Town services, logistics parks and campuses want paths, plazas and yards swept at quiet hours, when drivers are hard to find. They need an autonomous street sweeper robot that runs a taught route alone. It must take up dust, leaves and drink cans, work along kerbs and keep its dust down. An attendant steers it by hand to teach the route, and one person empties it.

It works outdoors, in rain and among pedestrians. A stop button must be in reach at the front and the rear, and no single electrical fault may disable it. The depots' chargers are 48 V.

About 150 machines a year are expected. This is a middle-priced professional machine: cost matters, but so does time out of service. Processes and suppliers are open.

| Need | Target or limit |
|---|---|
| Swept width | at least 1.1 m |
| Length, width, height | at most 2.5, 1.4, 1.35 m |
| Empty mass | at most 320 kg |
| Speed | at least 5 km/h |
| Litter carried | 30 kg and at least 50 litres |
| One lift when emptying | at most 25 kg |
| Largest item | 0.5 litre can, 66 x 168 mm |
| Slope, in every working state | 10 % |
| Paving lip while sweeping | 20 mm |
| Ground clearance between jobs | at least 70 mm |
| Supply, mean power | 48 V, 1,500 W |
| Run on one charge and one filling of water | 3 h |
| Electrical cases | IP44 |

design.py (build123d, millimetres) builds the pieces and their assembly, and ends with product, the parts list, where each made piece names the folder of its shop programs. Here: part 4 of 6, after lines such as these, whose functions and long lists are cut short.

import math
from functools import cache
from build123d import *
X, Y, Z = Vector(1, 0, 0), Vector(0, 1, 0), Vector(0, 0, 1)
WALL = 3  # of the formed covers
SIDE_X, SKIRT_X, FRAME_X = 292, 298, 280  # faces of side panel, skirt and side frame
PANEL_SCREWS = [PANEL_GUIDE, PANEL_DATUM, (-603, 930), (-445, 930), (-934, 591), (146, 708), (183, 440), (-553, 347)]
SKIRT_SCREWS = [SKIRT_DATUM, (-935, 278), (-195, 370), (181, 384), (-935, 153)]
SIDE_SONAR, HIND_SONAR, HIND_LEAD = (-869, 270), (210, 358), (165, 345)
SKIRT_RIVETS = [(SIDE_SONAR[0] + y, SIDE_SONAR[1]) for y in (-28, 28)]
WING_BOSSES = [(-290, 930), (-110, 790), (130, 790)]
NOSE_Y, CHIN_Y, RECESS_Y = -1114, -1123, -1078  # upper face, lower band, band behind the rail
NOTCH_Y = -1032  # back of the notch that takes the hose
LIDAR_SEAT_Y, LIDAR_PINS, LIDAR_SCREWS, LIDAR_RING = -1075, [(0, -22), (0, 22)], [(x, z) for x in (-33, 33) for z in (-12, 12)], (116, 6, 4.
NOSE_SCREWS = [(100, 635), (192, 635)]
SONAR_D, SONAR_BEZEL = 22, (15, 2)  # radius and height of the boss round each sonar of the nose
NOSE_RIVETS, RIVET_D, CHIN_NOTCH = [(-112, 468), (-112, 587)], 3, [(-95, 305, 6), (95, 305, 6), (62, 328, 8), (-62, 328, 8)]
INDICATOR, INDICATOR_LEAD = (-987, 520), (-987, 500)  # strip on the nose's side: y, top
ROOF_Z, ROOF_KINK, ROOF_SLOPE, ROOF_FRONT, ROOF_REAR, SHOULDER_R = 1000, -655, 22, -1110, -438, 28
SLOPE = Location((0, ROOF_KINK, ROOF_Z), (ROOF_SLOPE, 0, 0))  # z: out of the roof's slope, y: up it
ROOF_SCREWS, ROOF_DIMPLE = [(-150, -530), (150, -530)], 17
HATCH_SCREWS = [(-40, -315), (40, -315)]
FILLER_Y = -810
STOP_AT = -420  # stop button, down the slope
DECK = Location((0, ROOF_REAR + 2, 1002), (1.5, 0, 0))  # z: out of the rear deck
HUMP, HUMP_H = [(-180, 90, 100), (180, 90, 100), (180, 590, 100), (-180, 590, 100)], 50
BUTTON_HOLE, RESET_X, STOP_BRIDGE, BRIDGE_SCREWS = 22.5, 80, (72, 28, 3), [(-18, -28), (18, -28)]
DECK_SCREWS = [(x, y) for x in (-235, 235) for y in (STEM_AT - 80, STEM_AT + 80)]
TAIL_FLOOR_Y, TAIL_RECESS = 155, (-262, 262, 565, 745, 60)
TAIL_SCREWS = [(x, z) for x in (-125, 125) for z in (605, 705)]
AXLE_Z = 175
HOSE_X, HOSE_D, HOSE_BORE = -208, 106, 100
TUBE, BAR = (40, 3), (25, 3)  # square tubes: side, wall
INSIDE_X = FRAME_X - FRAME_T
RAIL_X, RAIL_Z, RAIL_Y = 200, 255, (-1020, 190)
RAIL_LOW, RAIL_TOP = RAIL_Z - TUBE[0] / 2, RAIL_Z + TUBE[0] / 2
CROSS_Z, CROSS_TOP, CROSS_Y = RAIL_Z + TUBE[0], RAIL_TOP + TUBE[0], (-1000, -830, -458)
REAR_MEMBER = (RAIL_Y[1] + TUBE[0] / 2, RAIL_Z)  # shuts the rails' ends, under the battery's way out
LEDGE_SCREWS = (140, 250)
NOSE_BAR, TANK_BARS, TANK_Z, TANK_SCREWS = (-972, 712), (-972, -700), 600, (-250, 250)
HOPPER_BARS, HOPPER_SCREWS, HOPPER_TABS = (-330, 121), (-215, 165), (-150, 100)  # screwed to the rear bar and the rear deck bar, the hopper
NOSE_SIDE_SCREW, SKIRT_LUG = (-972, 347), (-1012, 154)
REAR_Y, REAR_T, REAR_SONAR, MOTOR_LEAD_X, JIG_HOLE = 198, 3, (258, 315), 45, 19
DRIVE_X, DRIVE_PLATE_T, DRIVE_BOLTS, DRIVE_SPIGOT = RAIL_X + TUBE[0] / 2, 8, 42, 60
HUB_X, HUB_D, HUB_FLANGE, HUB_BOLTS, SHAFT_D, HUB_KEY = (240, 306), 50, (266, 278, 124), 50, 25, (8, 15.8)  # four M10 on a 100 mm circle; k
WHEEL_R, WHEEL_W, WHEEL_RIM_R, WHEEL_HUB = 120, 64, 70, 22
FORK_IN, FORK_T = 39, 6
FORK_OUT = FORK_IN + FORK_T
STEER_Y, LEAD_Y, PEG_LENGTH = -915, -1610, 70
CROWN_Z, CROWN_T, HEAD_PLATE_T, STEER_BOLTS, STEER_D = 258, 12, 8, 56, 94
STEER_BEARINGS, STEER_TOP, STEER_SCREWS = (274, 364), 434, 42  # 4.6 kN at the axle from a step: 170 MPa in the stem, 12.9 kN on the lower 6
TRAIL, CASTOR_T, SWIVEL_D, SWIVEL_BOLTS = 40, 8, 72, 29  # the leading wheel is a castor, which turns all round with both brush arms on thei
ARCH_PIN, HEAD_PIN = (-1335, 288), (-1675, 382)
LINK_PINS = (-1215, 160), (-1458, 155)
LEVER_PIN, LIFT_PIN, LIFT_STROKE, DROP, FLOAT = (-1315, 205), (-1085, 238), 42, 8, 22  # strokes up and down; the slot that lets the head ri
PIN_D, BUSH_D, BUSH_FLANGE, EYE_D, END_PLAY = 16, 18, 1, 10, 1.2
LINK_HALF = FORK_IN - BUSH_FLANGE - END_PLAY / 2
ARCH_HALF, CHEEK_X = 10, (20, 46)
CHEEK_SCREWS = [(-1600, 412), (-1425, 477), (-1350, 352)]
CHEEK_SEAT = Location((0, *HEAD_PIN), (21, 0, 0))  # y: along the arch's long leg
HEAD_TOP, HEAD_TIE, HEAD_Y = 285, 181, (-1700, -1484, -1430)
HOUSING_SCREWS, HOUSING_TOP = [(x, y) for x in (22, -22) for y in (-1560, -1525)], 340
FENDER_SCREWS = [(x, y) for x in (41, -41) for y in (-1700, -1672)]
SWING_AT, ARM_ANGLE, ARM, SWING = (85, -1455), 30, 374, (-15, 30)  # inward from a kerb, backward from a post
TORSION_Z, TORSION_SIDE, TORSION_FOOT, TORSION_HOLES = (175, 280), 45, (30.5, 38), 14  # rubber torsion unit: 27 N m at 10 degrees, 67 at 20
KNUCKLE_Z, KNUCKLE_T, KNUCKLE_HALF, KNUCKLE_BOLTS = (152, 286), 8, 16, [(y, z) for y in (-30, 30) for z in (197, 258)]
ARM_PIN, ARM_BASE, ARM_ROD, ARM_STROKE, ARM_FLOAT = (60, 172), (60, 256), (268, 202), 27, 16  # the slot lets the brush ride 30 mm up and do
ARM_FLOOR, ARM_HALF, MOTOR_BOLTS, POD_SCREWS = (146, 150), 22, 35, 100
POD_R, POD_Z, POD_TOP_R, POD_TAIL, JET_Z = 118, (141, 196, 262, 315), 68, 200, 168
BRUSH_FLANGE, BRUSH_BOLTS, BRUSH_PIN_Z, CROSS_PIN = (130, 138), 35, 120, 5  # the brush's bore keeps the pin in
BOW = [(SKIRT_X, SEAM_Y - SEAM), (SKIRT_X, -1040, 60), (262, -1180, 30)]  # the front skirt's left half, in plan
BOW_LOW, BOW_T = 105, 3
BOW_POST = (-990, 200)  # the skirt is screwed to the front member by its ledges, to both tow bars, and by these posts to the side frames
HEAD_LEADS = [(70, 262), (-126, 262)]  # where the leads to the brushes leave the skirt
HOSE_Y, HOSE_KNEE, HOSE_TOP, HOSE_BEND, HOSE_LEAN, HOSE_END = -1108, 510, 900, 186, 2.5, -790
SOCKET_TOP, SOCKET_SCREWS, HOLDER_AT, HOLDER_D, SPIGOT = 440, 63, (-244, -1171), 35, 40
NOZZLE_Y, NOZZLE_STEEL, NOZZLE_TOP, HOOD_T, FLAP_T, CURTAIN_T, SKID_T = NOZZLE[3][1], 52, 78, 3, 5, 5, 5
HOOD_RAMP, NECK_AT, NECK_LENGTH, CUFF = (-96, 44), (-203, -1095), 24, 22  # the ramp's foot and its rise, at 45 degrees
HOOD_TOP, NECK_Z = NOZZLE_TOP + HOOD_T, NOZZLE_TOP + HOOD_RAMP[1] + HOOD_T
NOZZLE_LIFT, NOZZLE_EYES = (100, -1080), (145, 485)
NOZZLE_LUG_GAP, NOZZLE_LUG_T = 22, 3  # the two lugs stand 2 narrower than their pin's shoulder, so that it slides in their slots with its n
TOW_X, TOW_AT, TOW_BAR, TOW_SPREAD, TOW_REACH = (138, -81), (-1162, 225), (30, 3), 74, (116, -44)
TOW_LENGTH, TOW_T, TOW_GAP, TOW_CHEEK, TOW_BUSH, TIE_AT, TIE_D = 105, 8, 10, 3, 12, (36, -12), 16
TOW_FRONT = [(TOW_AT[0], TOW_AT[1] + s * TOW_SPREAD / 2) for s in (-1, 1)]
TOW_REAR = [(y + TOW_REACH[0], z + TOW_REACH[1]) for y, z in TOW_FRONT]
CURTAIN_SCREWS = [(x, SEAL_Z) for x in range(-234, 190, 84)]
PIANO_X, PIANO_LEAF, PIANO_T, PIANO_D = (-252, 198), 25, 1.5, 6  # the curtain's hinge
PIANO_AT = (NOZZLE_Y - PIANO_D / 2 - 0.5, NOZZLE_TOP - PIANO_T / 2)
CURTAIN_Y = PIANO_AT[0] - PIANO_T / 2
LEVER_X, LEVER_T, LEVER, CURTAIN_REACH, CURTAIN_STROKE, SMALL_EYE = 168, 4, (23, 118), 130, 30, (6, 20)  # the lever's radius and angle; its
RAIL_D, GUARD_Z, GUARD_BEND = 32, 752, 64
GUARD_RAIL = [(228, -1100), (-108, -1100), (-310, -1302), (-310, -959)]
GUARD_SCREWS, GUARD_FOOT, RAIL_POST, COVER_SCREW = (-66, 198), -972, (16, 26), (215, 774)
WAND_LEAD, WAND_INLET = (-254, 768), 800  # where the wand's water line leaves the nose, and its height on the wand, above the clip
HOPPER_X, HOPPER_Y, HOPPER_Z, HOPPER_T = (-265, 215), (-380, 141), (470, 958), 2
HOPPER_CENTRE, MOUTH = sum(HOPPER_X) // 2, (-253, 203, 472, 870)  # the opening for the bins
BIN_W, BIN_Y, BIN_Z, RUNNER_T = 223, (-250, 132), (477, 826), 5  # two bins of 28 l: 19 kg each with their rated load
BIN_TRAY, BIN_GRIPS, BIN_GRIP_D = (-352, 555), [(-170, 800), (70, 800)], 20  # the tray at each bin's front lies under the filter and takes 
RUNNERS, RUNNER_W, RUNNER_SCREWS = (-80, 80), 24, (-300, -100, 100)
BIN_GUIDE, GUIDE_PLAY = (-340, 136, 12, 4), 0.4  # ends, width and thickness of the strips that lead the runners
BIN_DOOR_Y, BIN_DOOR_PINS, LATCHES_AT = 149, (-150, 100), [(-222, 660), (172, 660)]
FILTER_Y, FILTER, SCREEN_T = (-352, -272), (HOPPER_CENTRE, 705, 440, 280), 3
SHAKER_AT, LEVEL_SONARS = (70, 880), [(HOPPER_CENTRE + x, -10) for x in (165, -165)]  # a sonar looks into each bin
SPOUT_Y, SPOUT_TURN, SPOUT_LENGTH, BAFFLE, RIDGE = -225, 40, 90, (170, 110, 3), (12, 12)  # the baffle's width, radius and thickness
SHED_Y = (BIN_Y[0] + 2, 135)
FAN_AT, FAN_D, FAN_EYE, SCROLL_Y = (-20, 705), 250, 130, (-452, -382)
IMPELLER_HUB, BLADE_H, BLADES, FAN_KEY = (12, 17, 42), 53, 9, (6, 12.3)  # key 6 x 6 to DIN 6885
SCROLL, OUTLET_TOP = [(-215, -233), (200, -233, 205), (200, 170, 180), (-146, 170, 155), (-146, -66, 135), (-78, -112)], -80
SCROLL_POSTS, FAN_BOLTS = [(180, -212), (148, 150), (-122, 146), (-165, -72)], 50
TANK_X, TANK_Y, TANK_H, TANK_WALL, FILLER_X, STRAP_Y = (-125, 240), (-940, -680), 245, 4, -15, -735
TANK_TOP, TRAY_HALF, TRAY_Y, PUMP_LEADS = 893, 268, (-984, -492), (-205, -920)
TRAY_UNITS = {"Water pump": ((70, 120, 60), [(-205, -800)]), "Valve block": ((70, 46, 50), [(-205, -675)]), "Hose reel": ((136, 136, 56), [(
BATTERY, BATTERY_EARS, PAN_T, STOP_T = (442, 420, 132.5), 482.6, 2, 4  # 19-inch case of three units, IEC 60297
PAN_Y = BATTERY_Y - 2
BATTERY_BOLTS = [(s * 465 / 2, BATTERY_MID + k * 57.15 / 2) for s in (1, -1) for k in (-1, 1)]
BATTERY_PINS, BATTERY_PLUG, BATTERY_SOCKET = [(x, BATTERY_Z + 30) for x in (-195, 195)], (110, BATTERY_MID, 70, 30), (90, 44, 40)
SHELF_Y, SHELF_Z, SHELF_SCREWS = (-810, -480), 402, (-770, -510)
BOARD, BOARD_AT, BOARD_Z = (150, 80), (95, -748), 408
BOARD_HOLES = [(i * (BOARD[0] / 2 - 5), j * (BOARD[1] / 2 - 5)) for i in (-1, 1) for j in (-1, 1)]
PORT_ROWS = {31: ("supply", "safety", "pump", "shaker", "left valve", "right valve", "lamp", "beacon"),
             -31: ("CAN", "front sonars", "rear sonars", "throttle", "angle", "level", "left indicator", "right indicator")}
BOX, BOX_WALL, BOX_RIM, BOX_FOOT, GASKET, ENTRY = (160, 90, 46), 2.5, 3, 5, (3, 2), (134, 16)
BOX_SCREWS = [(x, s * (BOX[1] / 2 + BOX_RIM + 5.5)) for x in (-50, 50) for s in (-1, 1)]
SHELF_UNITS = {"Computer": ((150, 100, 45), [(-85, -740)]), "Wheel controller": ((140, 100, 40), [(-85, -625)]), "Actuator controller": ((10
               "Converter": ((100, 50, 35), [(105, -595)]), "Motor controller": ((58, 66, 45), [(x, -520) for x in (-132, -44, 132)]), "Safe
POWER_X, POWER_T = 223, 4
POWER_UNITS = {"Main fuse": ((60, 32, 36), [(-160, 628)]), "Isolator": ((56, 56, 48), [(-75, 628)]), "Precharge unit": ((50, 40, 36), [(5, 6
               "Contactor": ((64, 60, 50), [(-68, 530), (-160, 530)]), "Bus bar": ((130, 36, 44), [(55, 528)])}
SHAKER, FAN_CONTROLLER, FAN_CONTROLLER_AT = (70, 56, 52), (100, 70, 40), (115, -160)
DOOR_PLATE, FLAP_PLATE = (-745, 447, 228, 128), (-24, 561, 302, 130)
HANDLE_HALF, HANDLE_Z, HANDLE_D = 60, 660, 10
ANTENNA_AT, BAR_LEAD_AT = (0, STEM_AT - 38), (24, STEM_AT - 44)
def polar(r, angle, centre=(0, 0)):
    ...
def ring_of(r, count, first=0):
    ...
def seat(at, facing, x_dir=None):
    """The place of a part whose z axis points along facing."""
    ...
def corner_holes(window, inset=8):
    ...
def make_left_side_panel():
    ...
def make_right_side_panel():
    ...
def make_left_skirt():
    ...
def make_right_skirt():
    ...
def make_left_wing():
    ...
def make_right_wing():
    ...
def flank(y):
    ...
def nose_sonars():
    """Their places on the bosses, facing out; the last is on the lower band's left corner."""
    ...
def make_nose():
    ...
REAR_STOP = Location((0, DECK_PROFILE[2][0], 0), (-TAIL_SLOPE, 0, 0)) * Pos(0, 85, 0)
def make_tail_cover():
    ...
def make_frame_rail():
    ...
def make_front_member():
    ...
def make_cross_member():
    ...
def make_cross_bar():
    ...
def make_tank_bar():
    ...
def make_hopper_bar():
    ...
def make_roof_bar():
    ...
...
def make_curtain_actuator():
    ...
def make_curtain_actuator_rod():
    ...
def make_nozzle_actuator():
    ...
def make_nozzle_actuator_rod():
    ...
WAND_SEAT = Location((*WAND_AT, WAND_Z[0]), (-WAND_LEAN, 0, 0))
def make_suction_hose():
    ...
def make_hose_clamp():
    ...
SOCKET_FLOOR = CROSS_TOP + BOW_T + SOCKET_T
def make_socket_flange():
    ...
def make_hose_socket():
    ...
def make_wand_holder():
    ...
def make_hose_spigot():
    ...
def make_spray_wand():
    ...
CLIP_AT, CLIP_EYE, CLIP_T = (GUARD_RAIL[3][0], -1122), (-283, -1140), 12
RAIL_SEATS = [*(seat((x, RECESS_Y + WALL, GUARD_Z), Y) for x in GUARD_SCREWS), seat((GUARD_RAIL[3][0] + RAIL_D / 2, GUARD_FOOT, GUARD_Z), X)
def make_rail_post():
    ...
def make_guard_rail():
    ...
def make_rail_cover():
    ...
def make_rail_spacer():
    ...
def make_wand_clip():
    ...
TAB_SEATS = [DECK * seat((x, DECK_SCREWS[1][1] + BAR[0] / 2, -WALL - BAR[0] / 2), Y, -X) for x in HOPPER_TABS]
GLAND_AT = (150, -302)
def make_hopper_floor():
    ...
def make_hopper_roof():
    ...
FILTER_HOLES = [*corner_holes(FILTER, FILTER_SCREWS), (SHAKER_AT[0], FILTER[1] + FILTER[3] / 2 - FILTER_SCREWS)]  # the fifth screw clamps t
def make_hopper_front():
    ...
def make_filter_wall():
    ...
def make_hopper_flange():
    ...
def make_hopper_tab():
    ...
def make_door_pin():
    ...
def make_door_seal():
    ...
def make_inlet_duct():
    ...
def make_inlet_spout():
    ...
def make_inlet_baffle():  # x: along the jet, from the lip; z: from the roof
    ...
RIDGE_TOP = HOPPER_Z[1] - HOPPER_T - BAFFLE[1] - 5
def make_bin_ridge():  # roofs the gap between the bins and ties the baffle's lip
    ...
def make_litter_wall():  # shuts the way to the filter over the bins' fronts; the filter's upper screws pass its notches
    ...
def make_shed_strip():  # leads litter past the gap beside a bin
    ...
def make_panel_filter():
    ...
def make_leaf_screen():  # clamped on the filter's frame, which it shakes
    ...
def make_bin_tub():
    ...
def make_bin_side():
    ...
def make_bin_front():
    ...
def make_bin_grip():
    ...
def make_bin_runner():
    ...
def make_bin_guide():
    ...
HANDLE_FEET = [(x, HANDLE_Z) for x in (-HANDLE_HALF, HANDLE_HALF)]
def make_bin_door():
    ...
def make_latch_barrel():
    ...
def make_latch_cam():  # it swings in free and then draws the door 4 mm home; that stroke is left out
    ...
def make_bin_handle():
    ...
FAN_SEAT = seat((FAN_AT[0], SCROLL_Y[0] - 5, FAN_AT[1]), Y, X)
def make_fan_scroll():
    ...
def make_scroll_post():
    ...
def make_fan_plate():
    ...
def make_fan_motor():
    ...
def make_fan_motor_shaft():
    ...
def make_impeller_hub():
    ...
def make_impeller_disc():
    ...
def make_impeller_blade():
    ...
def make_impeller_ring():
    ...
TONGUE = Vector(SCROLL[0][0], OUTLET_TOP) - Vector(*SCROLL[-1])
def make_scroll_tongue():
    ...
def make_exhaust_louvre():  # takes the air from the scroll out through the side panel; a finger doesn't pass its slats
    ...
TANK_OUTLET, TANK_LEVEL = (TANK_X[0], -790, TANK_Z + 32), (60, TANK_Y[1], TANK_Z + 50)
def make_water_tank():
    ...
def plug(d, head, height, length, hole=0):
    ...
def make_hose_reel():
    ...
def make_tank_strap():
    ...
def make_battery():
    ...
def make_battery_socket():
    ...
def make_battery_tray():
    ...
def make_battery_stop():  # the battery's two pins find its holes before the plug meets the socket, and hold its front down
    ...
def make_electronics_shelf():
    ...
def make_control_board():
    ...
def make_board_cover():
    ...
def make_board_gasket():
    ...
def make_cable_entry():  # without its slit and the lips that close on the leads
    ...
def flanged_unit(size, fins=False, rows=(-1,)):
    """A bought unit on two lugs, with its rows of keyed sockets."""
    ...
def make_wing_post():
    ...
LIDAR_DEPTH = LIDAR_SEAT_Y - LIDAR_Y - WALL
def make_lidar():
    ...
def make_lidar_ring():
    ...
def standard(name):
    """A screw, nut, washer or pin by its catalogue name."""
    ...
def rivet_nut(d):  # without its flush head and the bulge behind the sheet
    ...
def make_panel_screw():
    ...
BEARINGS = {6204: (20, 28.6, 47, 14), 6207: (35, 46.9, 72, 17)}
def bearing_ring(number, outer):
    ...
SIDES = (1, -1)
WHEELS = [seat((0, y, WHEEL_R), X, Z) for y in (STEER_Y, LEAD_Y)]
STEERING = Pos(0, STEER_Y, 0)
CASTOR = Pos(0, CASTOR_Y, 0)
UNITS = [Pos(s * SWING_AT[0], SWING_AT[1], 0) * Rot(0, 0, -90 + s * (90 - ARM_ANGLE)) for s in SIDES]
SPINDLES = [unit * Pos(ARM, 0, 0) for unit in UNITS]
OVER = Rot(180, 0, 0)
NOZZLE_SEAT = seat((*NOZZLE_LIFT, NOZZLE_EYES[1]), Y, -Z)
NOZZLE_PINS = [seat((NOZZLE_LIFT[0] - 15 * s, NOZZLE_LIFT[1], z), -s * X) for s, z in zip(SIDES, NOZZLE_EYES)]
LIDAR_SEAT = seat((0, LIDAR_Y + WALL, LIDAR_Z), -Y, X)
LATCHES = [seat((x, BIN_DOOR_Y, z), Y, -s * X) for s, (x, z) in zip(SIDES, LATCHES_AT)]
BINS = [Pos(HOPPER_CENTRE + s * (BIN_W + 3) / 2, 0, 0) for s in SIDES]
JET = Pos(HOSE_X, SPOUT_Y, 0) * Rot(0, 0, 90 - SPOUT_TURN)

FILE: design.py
STOPS = [SLOPE * Pos(0, STOP_AT, 0), DECK * REAR_STOP]
RESET = STOPS[1] * Pos(RESET_X, 0, 0)
BOARD_BOX = Pos(*BOARD_AT, SHELF_Z)
SONARS = [*nose_sonars(), *(seat((s * SKIRT_X, *SIDE_SONAR), s * X) for s in SIDES),
          *(seat((s * REAR_SONAR[0], REAR_Y, REAR_SONAR[1]), Y) for s in SIDES), *(seat((s * SKIRT_X, *HIND_SONAR), s * X) for s in SIDES), *(seat((*at, HOPPER_Z[1] - HOPPER_T), -Z) for at in LEVEL_SONARS)]
SHELVED = {name: [Pos(*at, SHELF_Z) for at in places] for name, (size, places) in SHELF_UNITS.items()}
POWERED = {name: [seat((POWER_X, *at), X, Y) for at in places] for name, (size, places) in POWER_UNITS.items()}
TRAYED = {name: Pos(*places[0], TANK_Z + 3) for name, (size, places) in TRAY_UNITS.items()}
SHAKER_SEAT = seat((SHAKER_AT[0], FILTER_Y[1], SHAKER_AT[1]), -Y, X)
FAN_CONTROLLER_SEAT = seat((FAN_AT[0] + FAN_CONTROLLER_AT[0], SCROLL_Y[0] - 5, FAN_AT[1] + FAN_CONTROLLER_AT[1]), -Y, X)
BATTERY_SOCKET_SEAT = seat((BATTERY_PLUG[0], PAN_Y - STOP_T, BATTERY_PLUG[1]), -Y, X)


def axle(s, x):
    return seat((s * x, 0, AXLE_Z), s * X, Z)


def outward(x, at):
    """On the line across the robot through at (y, z), facing away from the middle."""
    return seat((x, *at), X if x > 0 else -X, Y)


def on_arm(unit, y, at):
    return unit * seat((at[0], y, at[1]), Y if y > 0 else -Y, X)


def facing(direction, level_at, spots):
    """Places on a plane square to an axis: the spots give the two other coordinates."""
    k = [abs(c) for c in direction].index(1)
    return [seat((*at[:k], level_at, *at[k:]), direction) for at in spots]


def aimed(a, b):
    """An actuator's place: its x from a to b, its z upward."""
    along = (Vector(b) - Vector(a)).normalized()
    return seat(a, Z - along * along.Z, along)


def lugs(place, size):
    return [place * Pos(*at, 3) for at in unit_holes(size, [(0, 0)])]


CURTAIN_SEAT = aimed(*((LEVER_X + LEVER_T + SMALL_EYE[1] / 2, *at) for at in (CURTAIN_BASE, CURTAIN_PIN)))
TOW_LINKS = [[seat((x - s / 2, *at), X, (0, *TOW_REACH)) for s, x in zip(SIDES, TOW_X)] for at in TOW_FRONT]  # lower and upper, left and right
TOW_PIVOTS = [outward(x, at) for pair_of in zip(TOW_FRONT, TOW_REAR) for at in pair_of for x in TOW_X]  # lower front and rear, upper front and rear
TOW_CHEEKS = [x + s * (TOW_GAP + TOW_CHEEK) / 2 for x in TOW_X for s in SIDES]
LIFT_SEAT = aimed((0, *LIFT_PIN), (0, *LEVER_PIN))
BRUSH_LIFT_SEATS = [unit * aimed((ARM_BASE[0], 0, ARM_BASE[1]), (ARM_ROD[0], 0, ARM_ROD[1])) for unit in UNITS]
JETS = [spindle * seat((*polar(JET_R + 0.2, s * a), JET_Z), (*polar(1, s * a), 0), Z) for s, spindle in zip(SIDES, SPINDLES) for a in JET_ANGLES]
SMALL_GROMMETS = [*(seat((s * INSIDE_X, *INDICATOR_LEAD), -s * X) for s in SIDES), Pos(*GLAND_AT, HOPPER_Z[1]), DECK * Pos(*BAR_LEAD_AT, HUMP_H), seat((WAND_LEAD[0], NOTCH_Y, WAND_LEAD[1]), -Y)]
LARGE_GROMMETS = [*facing(-Y, BOW[2][1], HEAD_LEADS), Pos(*PUMP_LEADS, TANK_Z + 3)]
UNIT_LUGS = [at for place, size in [*((p, SHELF_UNITS[n][0]) for n in SHELVED for p in SHELVED[n]), *((TRAYED[n], TRAY_UNITS[n][0]) for n in TRAYED), (SHAKER_SEAT, SHAKER)] for at in lugs(place, size)]
POWER_LUGS = [at for place, size in [*((p, POWER_UNITS[n][0]) for n in POWERED for p in POWERED[n]), (FAN_CONTROLLER_SEAT, FAN_CONTROLLER), (BATTERY_SOCKET_SEAT, BATTERY_SOCKET)] for at in lugs(place, size)]
HOPPER_SEATS = [*facing(Y, HOPPER_Y[1], [(x, HOPPER_BAR_Z) for x in HOPPER_SCREWS]), *TAB_SEATS]
NUT_SEATS = {  # for each thread, the rivet nuts as (the copy that holds it, its place)
    4: [*((host, at * Pos(0, 0, -3)) for host, at in zip(["Electronics shelf-1"] * 16 + ["Tank tray-1"] * 6 + ["Leaf screen-1"] * 2, UNIT_LUGS)),
        *(("Side frame-1", at * seat(hole, X) * Pos(0, 0, -2)) for at in HINGE_SEATS for hole in HINGE_HOLES),
        *((host, at) for host, window in (("Side door-1", DOOR_PLATE), ("Side hatch-1", FLAP_PLATE)) for at in facing(X, SIDE_X, corner_holes(window, 10))),
        *(("Electronics shelf-1", BOARD_BOX * Pos(*at)) for at in BOX_SCREWS)],
    5: [*((f"Side frame-{k}", outward(s * FRAME_X, at)) for k, s in enumerate(SIDES, 1) for at in PANEL_SCREWS + SKIRT_SCREWS),
        *(("Roof bar-1", Pos(*at, ROOF_Z - ROOF_DIMPLE - WALL)) for at in ROOF_SCREWS),
        *((f"Deck bar-{k % 2 + 1}", DECK * Pos(*at, -WALL)) for k, at in enumerate(DECK_SCREWS)), *(("Roof bracket-1", SLOPE * Pos(*at, -WALL)) for at in HATCH_SCREWS),
        *(("Tank tray-1", at) for at in facing(Z, TANK_Z + 3, STRAP_SCREWS) + facing(-Z, TANK_Z, TRAY_SCREWS_AT)), *(("Bin door-1", at) for at in facing(Y, BIN_DOOR_Y + 3, TAIL_SCREWS)),
        *((f"Side frame-{k // 2 + 1}", at) for k, at in enumerate(BRIDGE_SEATS))],
    6: [*(("Front member-1", Pos(s * x, CROSS_Y[0], CROSS_TOP)) for s in SIDES for x in LEDGE_SCREWS), *zip(["Hopper bar-1"] * 2 + ["Deck bar-2"] * 2, HOPPER_SEATS),
        *((f"Frame rail-{k}", Pos(s * RAIL_X, y, RAIL_TOP)) for k, s in enumerate(SIDES, 1) for y in SHELF_SCREWS), *((f"Rear plate-{k // 2 + 1}", at) for k, at in enumerate(facing(Y, REAR_Y, BATTERY_BOLTS))),
        *((f"Tow bar-{k}", at) for k, at in enumerate(facing(-Y, BOW[2][1] + BOW_T, BOW_SCREWS), 1))]}
STANDARD = {"Drive bolt": "ISO4762 M8x20", "Wheel bolt": "ISO4017 M10x16", "Hub washer": "ISO7089 M16", "Hub nut": "ISO7040 M16", "Steering bolt": "ISO4762 M8x20", "Swivel screw": "ISO4762 M6x14", "Crown screw": "ISO4762 M6x16", "Fender screw": "ISO7380 M5x10",
            "Steering motor screw": "ISO4762 M5x18", "Axle screw": "ISO7380 M10x20", "Peg screw": "ISO4762 M10x90", "Link pin": "ISO7379 16x90", "Head pin": "ISO7379 16x30", "Link nut": "ISO7040 M12", "Lift pin": "ISO7379 10x100",
            "Short eye pin": "ISO7379 10x30", "Base eye pin": "ISO7379 10x40", "Rod eye pin": "ISO7379 10x55", "Slip washer": "ISO7089 M10", "Eye nut": "ISO7040 M8", "Arm pin": "ISO7379 16x50",
            "Cheek screw": "TAPPING 4.8x38", "Housing screw": "ISO7380 M5x12", "Core screw": "ISO7380 M8x20", "Knuckle bolt": "ISO4762 M8x16",
            "Brush motor screw": "ISO7380 M6x12", "Pod screw": "TAPPING 6.3x19", "Cross pin": "ISO2338 5x40", "Brush bolt": "ISO4762 M6x25", "Ledge screw": "ISO7380 M6x16", "Front skirt screw": "ISO7380 M6x16", "Socket screw": "ISO7380 M4x8",
            "Tow pin": "ISO7379 10x16", "Tow nut": "ISO7040 M8", "Small eye pin": "ISO7379 6x20",
            "Curtain screw": "ISO7380 M5x16", "Skid screw": "ISO7380 M5x20", "Curtain nut": "ISO7040 M5", "Rail screw": "ISO4762 M8x16", "Rail foot screw": "ISO4762 M8x30", "Clip washer": "WASHER 8x24", "Clip screw": "ISO7380 M8x25", "Cover screw": "TAPPING 4.2x16", "Hanger screw": "TAPPING 4.2x16",
            "Saddle screw": "TAPPING 4.8x38", "Hopper screw": "ISO7380 M6x16", "Runner screw": "ISO10642 M5x16", "Runner nut": "ISO7040 M5", "Tank tray screw": "ISO4762 M5x35", "Filter screw": "ISO4762 M6x90", "Filter nut": "CLINCH M6", "Fan screw": "ISO7380 M6x16", "Impeller washer": "WASHER 6x24", "Impeller screw": "ISO4762 M6x14",
            "Tail screw": "ISO7380 M5x12", "Handle screw": "ISO7380 M5x14", "Strap screw": "ISO7380 M5x12", "Battery bolt": "ISO4762 M6x16", "Shelf screw": "ISO7380 M6x12",
            "Unit screw": "ISO7380 M4x12", "Power screw": "ISO7380 M4x8", "Standoff": "STANDOFF M3x8", "Board screw": "ISO7380 M3x6", "Box screw": "ISO7380 M4x16", "Wing screw": "ISO4017 M6x12",
            "Nose screw": "ISO7380 M5x16", "Nose side screw": "ISO7380 M5x12", "Roof screw": "ISO7380 M5x12", "Deck screw": "ISO7380 M5x12", "Hinge screw": "ISO7380 M4x12", "Plate screw": "ISO7380 M4x12",
            "Sensor screw": "ISO7380 M4x12", "Lidar screw": "ISO7380 M4x10", "Bridge screw": "ISO7380 M5x14", "Block screw": "TAPPING 4.2x13", "Column screw": "ISO4762 M5x12", "Stem stop": "ISO4762 M8x20", "Angle sensor screw": "ISO7380 M4x8"}


def bought(name):
    return standard(STANDARD[name])


if __name__ == "__main__":
    assembly = Compound(children=[
        *[Pos(s * RAIL_X, 0, RAIL_Z) * make_frame_rail() for s in SIDES],  # Frame rail
        Pos(0, CROSS_Y[0], CROSS_Z) * make_front_member(),  # Front member-1
        *[Pos(0, *at) * make_cross_member() for at in (*((y, CROSS_Z) for y in CROSS_Y[1:]), REAR_MEMBER)],  # Cross member
        *[Pos(0, *at) * make_cross_bar() for at in CROSS_BARS],  # Cross bar
        *[Pos(0, *at) * make_tank_bar() for at in TANK_BARS_AT],  # Tank bar
        Pos(0, HOPPER_BARS[1], HOPPER_BAR_Z) * Rot(-90, 0, 0) * make_hopper_bar(),  # Hopper bar-1
        Pos(0, *ROOF_BAR) * make_roof_bar(),  # Roof bar-1
        *[DECK * Pos(0, y, -WALL - BAR[0] / 2) * make_deck_bar() for _, y in DECK_SCREWS[:2]],  # Deck bar
        *[Pos(x, 0, 0) * make_side_frame() for x in (INSIDE_X, -FRAME_X)],  # Side frame
        *[Pos(x, 0, 0) * make_drive_plate() for x in (DRIVE_X, -DRIVE_X - DRIVE_PLATE_T)],  # Drive plate
        make_steering_plate(),  # Steering plate-1
        *[Pos(x, 0, 0) * make_horn_plate() for x in (FORK_IN, -FORK_OUT)],  # Horn plate
        make_horn_cap(),  # Horn cap-1
        *[Pos(NOZZLE_LIFT[0] + x, 0, 0) * make_nozzle_hanger() for x in (11, -15)],  # Nozzle hanger
        *[Pos(x, *TOW_AT) * make_tow_bar() for x, _ in BOW_SCREWS],  # Tow bar
        *[Pos(x, *TOW_AT) * make_tow_hanger() for x in TOW_CHEEKS],  # Tow hanger
        make_nose_bracket(),  # Nose bracket-1
        make_lidar_bracket(),  # Lidar bracket-1
        make_roof_bracket(),  # Roof bracket-1
        *[at * make_nose_post() for at in facing(-Y, RECESS_Y + WALL, NOSE_SCREWS)],  # Nose post
        *[outward(s * FRAME_X, NOSE_SIDE_SCREW) * make_side_post() for s in SIDES],  # Side post
        make_power_plate(),  # Power plate-1
        *[Pos(0, REAR_Y - REAR_T / 2, 0) * Rot(0, 0, turn) * make_rear_plate() for turn in (0, 180)],  # Rear plate
        DECK * make_column_plate(),  # Column plate-1
        *[at * rivet_nut(4) for _, at in NUT_SEATS[4]],  # Small rivet nut
        *[at * rivet_nut(5) for _, at in NUT_SEATS[5]],  # Medium rivet nut
        *[at * rivet_nut(6) for _, at in NUT_SEATS[6]],  # Large rivet nut

        *[axle(s, DRIVE_X) * make_wheel_gearmotor() for s in SIDES],  # Wheel gearmotor
        *[axle(s, DRIVE_X) * make_wheel_gearmotor_shaft() for s in SIDES],  # Wheel gearmotor shaft
        *[axle(s, DRIVE_X + DRIVE_PLATE_T) * Pos(*at) * bought("Drive bolt") for s in SIDES for at in ring_of(DRIVE_BOLTS, 4, 45)],  # Drive bolt
        *[axle(s, HUB_X[0]) * make_wheel_hub() for s in SIDES],  # Wheel hub
        *[axle(s, HUB_X[1]) * bought("Hub washer") for s in SIDES],  # Hub washer
        *[axle(s, HUB_X[1] + 3) * bought("Hub nut") for s in SIDES],  # Hub nut
        *[axle(s, HUB_X[1] + 3.2) * make_hub_cap() for s in SIDES],  # Hub cap
        *[axle(s, 0) * make_rear_rim() for s in SIDES],  # Rear rim
        *[axle(s, 0) * make_rear_tyre() for s in SIDES],  # Rear tyre
        *[axle(s, HUB_FLANGE[1] + 4) * Pos(*at) * bought("Wheel bolt") for s in SIDES for at in ring_of(HUB_BOLTS, 4, 45)],  # Wheel bolt

        STEERING * make_steering_housing(),  # Steering housing-1
        *[STEERING * Pos(*at, CROSS_TOP + HEAD_PLATE_T + 10) * bought("Steering bolt") for at in ring_of(STEER_BOLTS, 4, 45)],  # Steering bolt
        *[STEERING * Pos(0, 0, z) * bearing_ring(6207, True) for z in STEER_BEARINGS],  # Steering bearing outer
        *[STEERING * Pos(0, 0, z) * bearing_ring(6207, False) for z in STEER_BEARINGS],  # Steering bearing inner
        STEERING * Pos(0, 0, STEER_BEARINGS[0] + BEARINGS[6207][3]) * make_bearing_spacer(),  # Bearing spacer-1
        STEERING * make_steering_stem(),  # Steering stem-1
        STEERING * make_fork_crown(),  # Fork crown-1
        *[Pos(x, y, 0) * make_fork_leg() for y in (STEER_Y, LEAD_Y) for x in (FORK_IN, -FORK_OUT)],  # Fork leg
        make_castor_crown(),  # Castor crown-1
        CASTOR * make_swivel_ring(),  # Swivel ring-1
        CASTOR * make_swivel_hub(),  # Swivel hub-1
        *[CASTOR * Pos(*at, HEAD_TOP + FORK_T) * bought("Swivel screw") for at in ring_of(SWIVEL_BOLTS, 4)],  # Swivel screw
        *[CASTOR * Pos(*at, CROWN_Z) * OVER * bought("Crown screw") for at in ring_of(SWIVEL_BOLTS, 4)],  # Crown screw
        make_left_fender(),  # Left fender-1
        make_right_fender(),  # Right fender-1
        *[at * bought("Fender screw") for at in facing(-Z, CROWN_Z - WALL, FENDER_SCREWS)],  # Fender screw
        STEERING * Pos(0, 0, STEER_BEARINGS[1] + BEARINGS[6207][3]) * make_stem_nut(),  # Stem nut-1
        STEERING * make_steering_key(),  # Steering key-1
        STEERING * make_steering_gearmotor(),  # Steering gearmotor-1
        STEERING * make_steering_gearmotor_output(),  # Steering gearmotor output-1
        *[STEERING * Pos(*at, STEER_TOP + 8) * bought("Steering motor screw") for at in ring_of(STEER_SCREWS, 4, 45)],  # Steering motor screw
        *[wheel * make_small_rim() for wheel in WHEELS],  # Small rim
        *[wheel * make_small_tyre() for wheel in WHEELS],  # Small tyre
        *[wheel * Pos(0, 0, z) * bearing_ring(6204, True) for wheel in WHEELS for z in (WHEEL_HUB - BEARINGS[6204][3], -WHEEL_HUB)],  # Wheel bearing outer
        *[wheel * Pos(0, 0, z) * bearing_ring(6204, False) for wheel in WHEELS for z in (WHEEL_HUB - BEARINGS[6204][3], -WHEEL_HUB)],  # Wheel bearing inner
        *[wheel * make_wheel_axle() for wheel in WHEELS],  # Wheel axle
        *[wheel * Pos(0, 0, z) * make_axle_spacer() for wheel in WHEELS for z in (WHEEL_HUB, -FORK_IN)],  # Axle spacer
        *[outward(s * FORK_OUT, (y, WHEEL_R)) * bought("Axle screw") for s, y in ((-1, STEER_Y), (1, LEAD_Y), (-1, LEAD_Y))],  # Axle screw
        outward(FORK_OUT, (STEER_Y, WHEEL_R)) * make_axle_peg(),  # Axle peg-1
        outward(FORK_OUT + PEG_LENGTH, (STEER_Y, WHEEL_R)) * bought("Peg screw"),  # Peg screw-1

        make_arch_link(),  # Arch link-1
        CHEEK_SEAT * make_left_arch_cheek(),  # Left arch cheek-1
        CHEEK_SEAT * make_right_arch_cheek(),  # Right arch cheek-1
        *[outward(-ARCH_HALF - 3, at) * bought("Cheek screw") for at in CHEEK_SCREWS],  # Cheek screw
        *[outward(s * x, at) * flanged_bush(PIN_D, BUSH_D, 24, 8) for x, pins in ((ARCH_HALF, (ARCH_PIN, HEAD_PIN)), (LINK_HALF, LINK_PINS)) for at in pins for s in SIDES],  # Link bush
        *[outward(s * (ARCH_HALF + BUSH_FLANGE + END_PLAY / 2), ARCH_PIN) * make_arch_spacer() for s in SIDES],  # Arch spacer
        *[seat((-LINK_HALF, *at), X) * make_link_tube() for at in LINK_PINS],  # Link tube
        *[seat((x, *LINK_PINS[0]), X, Vector(0, *LINK_PINS[1]) - Vector(0, *LINK_PINS[0])) * make_link_plate() for x in (29, -35)],  # Link plate
        *[outward(FORK_OUT, at) * bought("Link pin") for at in (ARCH_PIN, *LINK_PINS)],  # Link pin
        outward(15, HEAD_PIN) * bought("Head pin"),  # Head pin-1
        *[outward(-x, at) * bought("Link nut") for x, at in ((FORK_OUT, ARCH_PIN), (FORK_OUT, LINK_PINS[0]), (FORK_OUT, LINK_PINS[1]), (15, HEAD_PIN))],  # Link nut
        LIFT_SEAT * make_lift_actuator(),  # Lift actuator-1
        LIFT_SEAT * make_lift_actuator_rod(),  # Lift actuator rod-1
        outward(FORK_OUT + 5, LIFT_PIN) * bought("Lift pin"),  # Lift pin-1
        *[outward(s * FORK_IN, LIFT_PIN) * make_float_block() for s in SIDES],  # Float block
        *[outward(s * (FORK_OUT + 0.3), LIFT_PIN) * make_float_washer() for s in SIDES],  # Float washer
        *[at * bought("Short eye pin") for at in (outward(15, LEVER_PIN), *NOZZLE_PINS)],  # Short eye pin
        *[at * bought("Eye nut") for at in (outward(-FORK_OUT - 5, LIFT_PIN), outward(-15, LEVER_PIN), *(at * Pos(0, 0, -30) * OVER for at in NOZZLE_PINS), *(on_arm(u, -s * y, at) for s, u in zip(SIDES, UNITS) for y, at in ((KNUCKLE_HALF + 4, ARM_BASE), (ARM_HALF + 5.5, ARM_ROD))))],  # Eye nut
        *[Pos(x, 0, 0) * make_head_cheek() for x in (FORK_IN, -FORK_OUT)],  # Head cheek
        make_head_top_plate(),  # Head top plate-1
        make_head_bottom_plate(),  # Head bottom plate-1
        *[Pos(s * SWING_AT[0], SWING_AT[1], z) * Rot(0, 90 - 90 * s, 0) * make_swing_lug() for s in SIDES for z in (TORSION_Z[0] - FORK_T / 2, TORSION_Z[1] + FORK_T / 2)],  # Swing lug
        *[Pos(x, 0, 0) * make_head_lug() for x in (12, -15)],  # Head lug
        *[Pos(*at, HEAD_TOP + FORK_T) * make_housing_post() for at in HOUSING_SCREWS],  # Housing post
        make_left_head_housing(),  # Left head housing-1
        make_right_head_housing(),  # Right head housing-1
        *[at * bought("Housing screw") for at in facing(Z, HOUSING_TOP - 0.9, HOUSING_SCREWS)],  # Housing screw

        *[u * make_torsion_core() for u in UNITS],  # Torsion core
        *[u * make_torsion_housing() for u in UNITS],  # Torsion housing
        *[u * at * bought("Core screw") for u in UNITS for along, z in ((-Z, TORSION_Z[0] - FORK_T), (Z, TORSION_Z[1] + FORK_T)) for at in facing(along, z, ring_of(TORSION_HOLES, 4))],  # Core screw
        *[u * make_knuckle_plate() for u in UNITS],  # Knuckle plate
        *[u * at * bought("Knuckle bolt") for u in UNITS for at in facing(-X, TORSION_SIDE / 2, KNUCKLE_BOLTS)],  # Knuckle bolt
        *[u * Pos(0, y, 0) * make_knuckle_cheek() for u in UNITS for y in (KNUCKLE_HALF, -KNUCKLE_HALF - 4)],  # Knuckle cheek
        *[on_arm(u, KNUCKLE_TUBE, ARM_PIN) * OVER * make_knuckle_tube() for u in UNITS],  # Knuckle tube
        *[on_arm(u, s * KNUCKLE_TUBE, ARM_PIN) * flanged_bush(PIN_D, BUSH_D, 24, 12) for u in UNITS for s in SIDES],  # Arm bush
        *[u * Pos(0, y, 0) * make_arm_side() for u in UNITS for y in (ARM_HALF, -ARM_HALF - 3)],  # Arm side
        *[u * make_arm_floor() for u in UNITS],  # Arm floor
        *[on_arm(u, -s * (ARM_HALF + 3), ARM_PIN) * bought("Arm pin") for s, u in zip(SIDES, UNITS)],  # Arm pin
        *[on_arm(u, s * (ARM_HALF + 3), ARM_PIN) * bought("Link nut") for s, u in zip(SIDES, UNITS)],  # Link nut
        *[at * make_brush_actuator() for at in BRUSH_LIFT_SEATS],  # Brush actuator
        *[at * make_brush_actuator_rod() for at in BRUSH_LIFT_SEATS],  # Brush actuator rod
        *[on_arm(u, s * (KNUCKLE_HALF + 4), ARM_BASE) * bought("Base eye pin") for s, u in zip(SIDES, UNITS)],  # Base eye pin
        *[on_arm(u, s * (ARM_HALF + 5.5), ARM_ROD) * bought("Rod eye pin") for s, u in zip(SIDES, UNITS)],  # Rod eye pin
        *[on_arm(u, s * (ARM_HALF + 3.5), ARM_ROD) * bought("Slip washer") for u in UNITS for s in SIDES],  # Slip washer
        *[at * Pos(0, 0, ARM_FLOOR[1]) * OVER * make_brush_gearmotor() for at in SPINDLES],  # Brush gearmotor
        *[at * Pos(0, 0, ARM_FLOOR[1]) * OVER * make_brush_gearmotor_shaft() for at in SPINDLES],  # Brush gearmotor shaft
        *[at * Pos(*xy, ARM_FLOOR[0]) * OVER * bought("Brush motor screw") for at in SPINDLES for xy in ring_of(MOTOR_BOLTS, 4, 45)],  # Brush motor screw
        SPINDLES[0] * make_left_pod(),  # Left pod-1
        SPINDLES[1] * make_right_pod(),  # Right pod-1
        *[at * Pos(*xy, ARM_FLOOR[0]) * OVER * bought("Pod screw") for at in SPINDLES for xy in ring_of(POD_SCREWS, 3)],  # Pod screw
        *[at * make_spray_jet() for at in JETS],  # Spray jet
        *[at * make_brush_hub() for at in SPINDLES],  # Brush hub
        *[at * seat((-20, 0, BRUSH_PIN_Z), X) * bought("Cross pin") for at in SPINDLES],  # Cross pin
        *[at * make_brush_collar() for at in SPINDLES],  # Brush collar
        *[at * make_disc_brush() for at in SPINDLES],  # Disc brush
        *[at * Pos(*xy, BRUSH_FLANGE[0] - 16) * OVER * bought("Brush bolt") for at in SPINDLES for xy in ring_of(BRUSH_BOLTS, 3, 30)],  # Brush bolt

        make_front_skirt(),  # Front skirt-1
        make_left_ledge(),  # Left ledge-1
        make_right_ledge(),  # Right ledge-1
        *[Pos(s * x, CROSS_Y[0], CROSS_TOP + BOW_T) * bought("Ledge screw") for s in SIDES for x in LEDGE_SCREWS],  # Ledge screw
        *[outward(s * FRAME_X, BOW_POST) * make_skirt_post() for s in SIDES],  # Skirt post
        *[at * bought("Front skirt screw") for at in (*facing(-Y, BOW[2][1], BOW_SCREWS), *(seat((s * INSIDE_X, *BOW_POST), -s * X) for s in SIDES))],  # Front skirt screw
        make_socket_flange(),  # Socket flange-1
        Pos(HOSE_X, HOSE_Y, SOCKET_FLOOR) * make_hose_socket(),  # Hose socket-1
        Pos(*HOLDER_AT, SOCKET_FLOOR) * make_wand_holder(),  # Wand holder-1
        Pos(HOSE_X, HOSE_Y, SOCKET_FLOOR) * make_hose_spigot(),  # Hose spigot-1
        *[at * bought("Socket screw") for at in facing(-Z, CROSS_TOP, SOCKET_HOLES)],  # Socket screw
        make_nozzle_hood(),  # Nozzle hood-1
        make_nozzle_wall(),  # Nozzle wall-1
        make_nozzle_brow(),  # Nozzle brow-1
        make_nozzle_flap(),  # Nozzle flap-1
        make_flap_band(),  # Flap band-1
        *[Pos(*at) * make_nozzle_neck() for at in ((*NECK_AT, NECK_Z), (HOSE_X, HOSE_Y, CROSS_TOP - NECK_LENGTH))],  # Nozzle neck
        make_nozzle_hose(),  # Nozzle hose-1

        *[Pos(*at, z - below) * make_hose_cuff() for (at, z), below in zip(CUFF_ENDS, (CUFF, 0))],  # Hose cuff
        *[Pos(x, 0, 0) * make_tow_lug() for x in TOW_CHEEKS],  # Tow lug
        *[at * make_tow_arm() for at in TOW_LINKS[0]],  # Tow arm
        TOW_LINKS[0][1] * Pos(*TIE_AT, -TOW_T / 2) * make_tow_tie(),  # Tow tie-1
        *[at * make_tow_link() for at in TOW_LINKS[1]],  # Tow link
        *[at * Pos(0, 0, TOW_T / 2 - 0.5) * flanged_bush(EYE_D, TOW_BUSH, 18, TOW_T) for at in TOW_PIVOTS],  # Tow bush
        *[at * Pos(0, 0, TOW_GAP / 2 + TOW_CHEEK) * bought("Tow pin") for at in TOW_PIVOTS],  # Tow pin
        *[at * OVER * Pos(0, 0, TOW_GAP / 2 + TOW_CHEEK) * bought("Tow nut") for at in TOW_PIVOTS],  # Tow nut
        Pos(0, *PIANO_AT) * make_hood_hinge(),  # Hood hinge-1
        Pos(0, *PIANO_AT) * Rot(-90, 0, 0) * make_curtain_hinge(),  # Curtain hinge-1
        Pos(LEVER_X, 0, 0) * make_curtain_lever(),  # Curtain lever-1
        Pos(LEVER_X, 0, 0) * make_actuator_lug(),  # Actuator lug-1
        CURTAIN_SEAT * make_curtain_actuator(),  # Curtain actuator-1
        CURTAIN_SEAT * make_curtain_actuator_rod(),  # Curtain actuator rod-1
        *[outward(LEVER_X + LEVER_T + SMALL_EYE[1], at) * bought("Small eye pin") for at in (CURTAIN_BASE, CURTAIN_PIN)],  # Small eye pin
        *[Pos(NOZZLE_LIFT[0] + x, 0, 0) * make_nozzle_lug() for x in (NOZZLE_LUG_GAP / 2, -NOZZLE_LUG_GAP / 2 - NOZZLE_LUG_T)],  # Nozzle lug
        make_nozzle_curtain(),  # Nozzle curtain-1
        make_curtain_strip(),  # Curtain strip-1
        make_nozzle_skid(),  # Nozzle skid-1
        *[at * bought("Curtain screw") for at in (*facing(Y, CURTAIN_Y + PIANO_T, CURTAIN_SCREWS), *(at * Pos(0, 0, FLAP_T + 1.5) for at in FLAP_SEATS))],  # Curtain screw
        *[at * Pos(0, 0, FLAP_T + SKID_T) * bought("Skid screw") for at in SKID_SEATS],  # Skid screw
        *[at * bought("Curtain nut") for at in (*facing(-Y, CURTAIN_Y - CURTAIN_T - 3, CURTAIN_SCREWS), *(at * Pos(0, 0, -2) * OVER for at in FLAP_SEATS + SKID_SEATS))],  # Curtain nut
        NOZZLE_SEAT * make_nozzle_actuator(),  # Nozzle actuator-1
        NOZZLE_SEAT * make_nozzle_actuator_rod(),  # Nozzle actuator rod-1
        make_suction_hose(),  # Suction hose-1
        *[at * make_hose_clamp() for at in (seat((HOSE_X, HOSE_END - 28, HOSE_TOP), Y, Z), seat((HOSE_X, HOSE_Y, SOCKET_TOP + 12), Z, -X),
                                             seat((HOSE_X, HOSE_Y, CROSS_TOP - NECK_LENGTH + 5), Z, Y), seat((*NECK_AT, NECK_Z + 7), Z, -X))],  # Hose clamp
        WAND_SEAT * make_spray_wand(),  # Spray wand-1
        make_guard_rail(),  # Guard rail-1
        *[at * Pos(0, 0, -RAIL_POST[1]) * make_rail_post() for at in RAIL_SEATS],  # Rail post
        make_rail_cover(),  # Rail cover-1
        outward(-FRAME_X, (GUARD_FOOT, GUARD_Z)) * make_rail_spacer(),  # Rail spacer-1
        *[at * bought("Rail screw") for at in facing(Y, RECESS_Y + WALL + 3, [(x, GUARD_Z) for x in GUARD_SCREWS])],  # Rail screw
        seat((-INSIDE_X, GUARD_FOOT, GUARD_Z), X) * bought("Rail foot screw"),  # Rail foot screw-1
        *[at * bought("Cover screw") for at in facing(Y, RECESS_Y + WALL + 3, [COVER_SCREW])],  # Cover screw
        seat((*GUARD_RAIL[3], GUARD_Z), Y) * plug(RAIL_D - 5.3, RAIL_D, 2, 8),  # Rail plug-1
        *[at * plug(12.4, 16, 2, 5, 9) for at in SMALL_GROMMETS],  # Small grommet
        *[at * plug(30.8, 36, 2, 5, 26) for at in LARGE_GROMMETS],  # Large grommet
        make_wand_clip(),  # Wand clip-1
        Pos(*CLIP_AT, GUARD_Z - RAIL_D / 2 - CLIP_T) * OVER * bought("Clip washer"),  # Clip washer-1
        Pos(*CLIP_AT, GUARD_Z - RAIL_D / 2 - CLIP_T - 2) * OVER * bought("Clip screw"),  # Clip screw-1

        make_hopper_floor(),  # Hopper floor-1
        make_hopper_roof(),  # Hopper roof-1
        make_hopper_front(),  # Hopper front-1
        make_filter_wall(),  # Filter wall-1
        make_hopper_flange(),  # Hopper flange-1
        seat((HOSE_X, SPOUT_Y, HOSE_TOP), -Y, X) * make_inlet_duct(),  # Inlet duct-1
        JET * seat((0, 0, HOSE_TOP), X, -Y) * make_inlet_spout(),  # Inlet spout-1
        JET * Pos((HOPPER_CENTRE - HOSE_X) / math.sin(math.radians(SPOUT_TURN)), 0, HOPPER_Z[1] - HOPPER_T) * make_inlet_baffle(),  # Inlet baffle-1
        make_litter_wall(),  # Litter wall-1
        Pos(HOPPER_CENTRE, 0, RIDGE_TOP - RIDGE[1] / 2) * make_bin_ridge(),  # Bin ridge-1
        *[at * Pos(s * (RUNNERS[1] - (RUNNER_W + BIN_GUIDE[2]) / 2 - GUIDE_PLAY), 0, 0) * make_bin_guide() for at in BINS for s in SIDES],  # Bin guide
        *[Pos(HOPPER_CENTRE, sum(SHED_Y) / 2, 0) * Rot(0, 0, turn) * make_shed_strip() for turn in (0, 180)],  # Shed strip
        *[at * make_hopper_tab() for at in TAB_SEATS],  # Hopper tab
        *[at * make_door_pin() for at in facing(Y, HOPPER_Y[1] + 2, [(x, HOPPER_BAR_Z) for x in BIN_DOOR_PINS])],  # Door pin
        *[at * Pos(0, 0, t) * bought("Hopper screw") for at, t in zip(HOPPER_SEATS, (2, 2, 3, 3))],  # Hopper screw
        make_door_seal(),  # Door seal-1
        *[at * bought("Filter nut") for at in facing(-Y, FILTER_Y[0] - 3, FILTER_HOLES)],  # Filter nut
        make_panel_filter(),  # Panel filter-1
        make_leaf_screen(),  # Leaf screen-1
        *[at * bought("Filter screw") for at in facing(Y, FILTER_Y[1] + SCREEN_T, FILTER_HOLES)],  # Filter screw
        SHAKER_SEAT * flanged_unit(SHAKER),  # Filter shaker-1
        Pos(FAN_AT[0], SCROLL_Y[1], FAN_AT[1]) * make_fan_scroll(),  # Fan scroll-1
        *[seat((FAN_AT[0] + u, SCROLL_Y[1], FAN_AT[1] + v), -Y) * make_scroll_post() for u, v in SCROLL_POSTS],  # Scroll post
        Pos(FAN_AT[0], SCROLL_Y[0], FAN_AT[1]) * make_fan_plate(),  # Fan plate-1
        FAN_SEAT * make_fan_motor(),  # Fan motor-1
        FAN_SEAT * make_fan_motor_shaft(),  # Fan motor shaft-1
        *[at * bought("Fan screw") for at in (*(FAN_SEAT * Pos(*xy, 5) for xy in ring_of(FAN_BOLTS, 4, 45)), *(FAN_SEAT * OVER * Pos(*xy) for xy in SCROLL_POSTS))],  # Fan screw
        seat((FAN_AT[0] + SCROLL[-1][0], SCROLL_Y[0], FAN_AT[1] + SCROLL[-1][1]), (-TONGUE.Y, 0, TONGUE.X), (TONGUE.X, 0, TONGUE.Y)) * make_scroll_tongue(),  # Scroll tongue-1
        make_exhaust_louvre(),  # Exhaust louvre-1
        FAN_CONTROLLER_SEAT * flanged_unit(FAN_CONTROLLER, True),  # Fan controller-1
        FAN_SEAT * make_impeller_hub(),  # Impeller hub-1
        FAN_SEAT * make_impeller_disc(),  # Impeller disc-1
        *[FAN_SEAT * Rot(0, 0, 360 * k / BLADES) * make_impeller_blade() for k in range(BLADES)],  # Impeller blade
        FAN_SEAT * make_impeller_ring(),  # Impeller ring-1
        FAN_SEAT * Pos(0, 0, IMPELLER_HUB[2]) * bought("Impeller washer"),  # Impeller washer-1
        FAN_SEAT * Pos(0, 0, IMPELLER_HUB[2] + 2) * bought("Impeller screw"),  # Impeller screw-1
        *[at * make_bin_tub() for at in BINS],  # Bin tub
        *[at * Pos(s * (BIN_W / 2 - 1), 0, 0) * make_bin_side() for at in BINS for s in SIDES],  # Bin side
        *[at * make_bin_front() for at in BINS],  # Bin front
        *[at * seat((-BIN_W / 2, *grip), X) * make_bin_grip() for at in BINS for grip in BIN_GRIPS],  # Bin grip
        *[at * Pos(x, 0, BIN_Z[0]) * make_bin_runner() for at in BINS for x in RUNNERS],  # Bin runner
        *[at * Pos(x, y, BIN_Z[0] - RUNNER_T + 0.5) * OVER * bought("Runner screw") for at in BINS for x in RUNNERS for y in RUNNER_SCREWS],  # Runner screw
        *[at * Pos(x, y, BIN_Z[0] + 2) * bought("Runner nut") for at in BINS for x in RUNNERS for y in RUNNER_SCREWS],  # Runner nut
        make_bin_door(),  # Bin door-1
        *[at * make_latch_barrel() for at in LATCHES],  # Latch barrel
        *[at * make_latch_cam() for at in LATCHES],  # Latch cam
        make_tail_cover(),  # Tail cover-1
        *[at * bought("Tail screw") for at in facing(Y, TAIL_FLOOR_Y, TAIL_SCREWS)],  # Tail screw
        Pos(0, TAIL_FLOOR_Y, HANDLE_Z) * make_bin_handle(),  # Bin handle-1
        *[at * bought("Handle screw") for at in facing(-Y, BIN_DOOR_Y, HANDLE_FEET)],  # Handle screw

        make_tank_tray(),  # Tank tray-1
        *[Pos(0, y - s * 2, TANK_Z + 3) * make_tank_stop() for s, y in zip(SIDES, TANK_Y)],  # Tank stop
        *[Pos(x - s * 3.5, 0, TANK_Z + 3) * make_tank_cheek() for s, x in zip(SIDES, TANK_X)],  # Tank cheek
        *[at * bought("Tank tray screw") for at in facing(-Z, TANK_Z - BAR[0], TRAY_SCREWS_AT)],  # Tank tray screw
        make_water_tank(),  # Water tank-1
        seat(TANK_LEVEL, Y) * plug(14.5, 20, 8, 40),  # Level switch-1
        Pos(FILLER_X, FILLER_Y, TANK_TOP) * plug(41.2, 56, 10, 12),  # Tank cap-1
        seat(TANK_OUTLET, -X) * plug(14.5, 20, 12, 10, 6),  # Tank outlet-1
        make_tank_strap(),  # Tank strap-1
        *[at * bought("Strap screw") for at in facing(Z, TANK_Z + 4.5, STRAP_SCREWS)],  # Strap screw
        TRAYED["Water pump"] * flanged_unit(TRAY_UNITS["Water pump"][0]),  # Water pump-1
        TRAYED["Valve block"] * flanged_unit(TRAY_UNITS["Valve block"][0]),  # Valve block-1
        TRAYED["Hose reel"] * make_hose_reel(),  # Hose reel-1
        make_battery_tray(),  # Battery tray-1
        make_battery_stop(),  # Battery stop-1
        BATTERY_SOCKET_SEAT * make_battery_socket(),  # Battery socket-1
        make_battery(),  # Battery-1
        *[at * bought("Battery bolt") for at in facing(Y, REAR_Y + 3, BATTERY_BOLTS)],  # Battery bolt
        make_electronics_shelf(),  # Electronics shelf-1
        *[Pos(s * RAIL_X, y, RAIL_TOP + 2) * bought("Shelf screw") for s in SIDES for y in SHELF_SCREWS],  # Shelf screw
        *[Pos(*BOARD_AT) * Pos(*at, SHELF_Z - 2) * bought("Standoff") for at in BOARD_HOLES],  # Standoff
        Pos(*BOARD_AT, BOARD_Z) * make_control_board(),  # Control board-1
        *[Pos(*BOARD_AT) * Pos(*at, BOARD_Z + 1.6) * bought("Board screw") for at in BOARD_HOLES],  # Board screw
        BOARD_BOX * make_board_gasket(),  # Board gasket-1
        BOARD_BOX * make_board_cover(),  # Board cover-1
        *[BOARD_BOX * Pos(0, y, BOX[2]) * make_cable_entry() for y in PORT_ROWS],  # Cable entry
        BOARD_BOX * Pos(0, 0, BOX[2]) * plug(8.4, 13, 3, 5),  # Vent plug-1
        *[BOARD_BOX * Pos(*at, BOX_FOOT) * bought("Box screw") for at in BOX_SCREWS],  # Box screw
        *[at * flanged_unit(SHELF_UNITS["Computer"][0], True) for at in SHELVED["Computer"]],  # Computer
        *[at * flanged_unit(SHELF_UNITS["Wheel controller"][0], True) for at in SHELVED["Wheel controller"]],  # Wheel controller
        *[at * flanged_unit(SHELF_UNITS["Actuator controller"][0], True) for at in SHELVED["Actuator controller"]],  # Actuator controller
        *[at * flanged_unit(SHELF_UNITS["Converter"][0], True) for at in SHELVED["Converter"]],  # Converter
        *[at * flanged_unit(SHELF_UNITS["Motor controller"][0], True) for at in SHELVED["Motor controller"]],  # Motor controller
        *[at * flanged_unit(SHELF_UNITS["Safety relay"][0], rows=(-1, 1)) for at in SHELVED["Safety relay"]],  # Safety relay
        *[at * flanged_unit(POWER_UNITS["Main fuse"][0]) for at in POWERED["Main fuse"]],  # Main fuse
        *[at * flanged_unit(POWER_UNITS["Isolator"][0]) for at in POWERED["Isolator"]],  # Isolator
        *[at * flanged_unit(POWER_UNITS["Precharge unit"][0], True) for at in POWERED["Precharge unit"]],  # Precharge unit
        *[at * flanged_unit(POWER_UNITS["Contactor"][0]) for at in POWERED["Contactor"]],  # Contactor
        *[at * flanged_unit(POWER_UNITS["Charge socket"][0]) for at in POWERED["Charge socket"]],  # Charge socket
        *[at * flanged_unit(POWER_UNITS["Bus bar"][0]) for at in POWERED["Bus bar"]],  # Bus bar
        *[at * bought("Unit screw") for at in UNIT_LUGS],  # Unit screw
        *[at * bought("Power screw") for at in POWER_LUGS],  # Power screw

        make_left_side_panel(),  # Left side panel-1
        make_right_side_panel(),  # Right side panel-1
        *[outward(s * (FRAME_X + WALL), at) * make_panel_screw() for s in SIDES for at in PANEL_SCREWS],  # Panel screw
        make_left_skirt(),  # Left skirt-1
        make_right_skirt(),  # Right skirt-1
        *[outward(s * (FRAME_X + WALL), at) * make_panel_screw() for s in SIDES for at in SKIRT_SCREWS],  # Skirt screw
        make_left_wing(),  # Left wing-1
        make_right_wing(),  # Right wing-1
        *[outward(s * FRAME_X, at) * make_wing_post() for s in SIDES for at in WING_BOSSES],  # Wing post
        *[at * bought("Wing screw") for s in SIDES for at in facing(-s * X, s * INSIDE_X, WING_BOSSES)],  # Wing screw
        make_nose(),  # Nose-1
        *[at * bought("Nose screw") for at in facing(-Y, NOSE_Y + 10, NOSE_SCREWS)],  # Nose screw
        *[outward(s * (flank(NOSE_SIDE_SCREW[0]) + 0.25), NOSE_SIDE_SCREW) * bought("Nose side screw") for s in SIDES],  # Nose side screw
        *[at * plug(SONAR_D, SONAR_D + 3, 1.5, 14) for at in SONARS],  # Sonar
        *[at * plug(RIVET_D + 0.04, 6, 1, 7) for at in (*facing(-Y, NOSE_Y, NOSE_RIVETS), *(at for s in SIDES for at in facing(s * X, s * SKIRT_X, SKIRT_RIVETS)))],  # Push rivet
        LIDAR_SEAT * make_lidar(),  # Lidar-1
        LIDAR_SEAT * make_lidar_ring(),  # Lidar ring-1
        *[LIDAR_SEAT * Pos(*at, -LIDAR_DEPTH - 3) * OVER * bought("Lidar screw") for at in LIDAR_SCREWS],  # Lidar screw
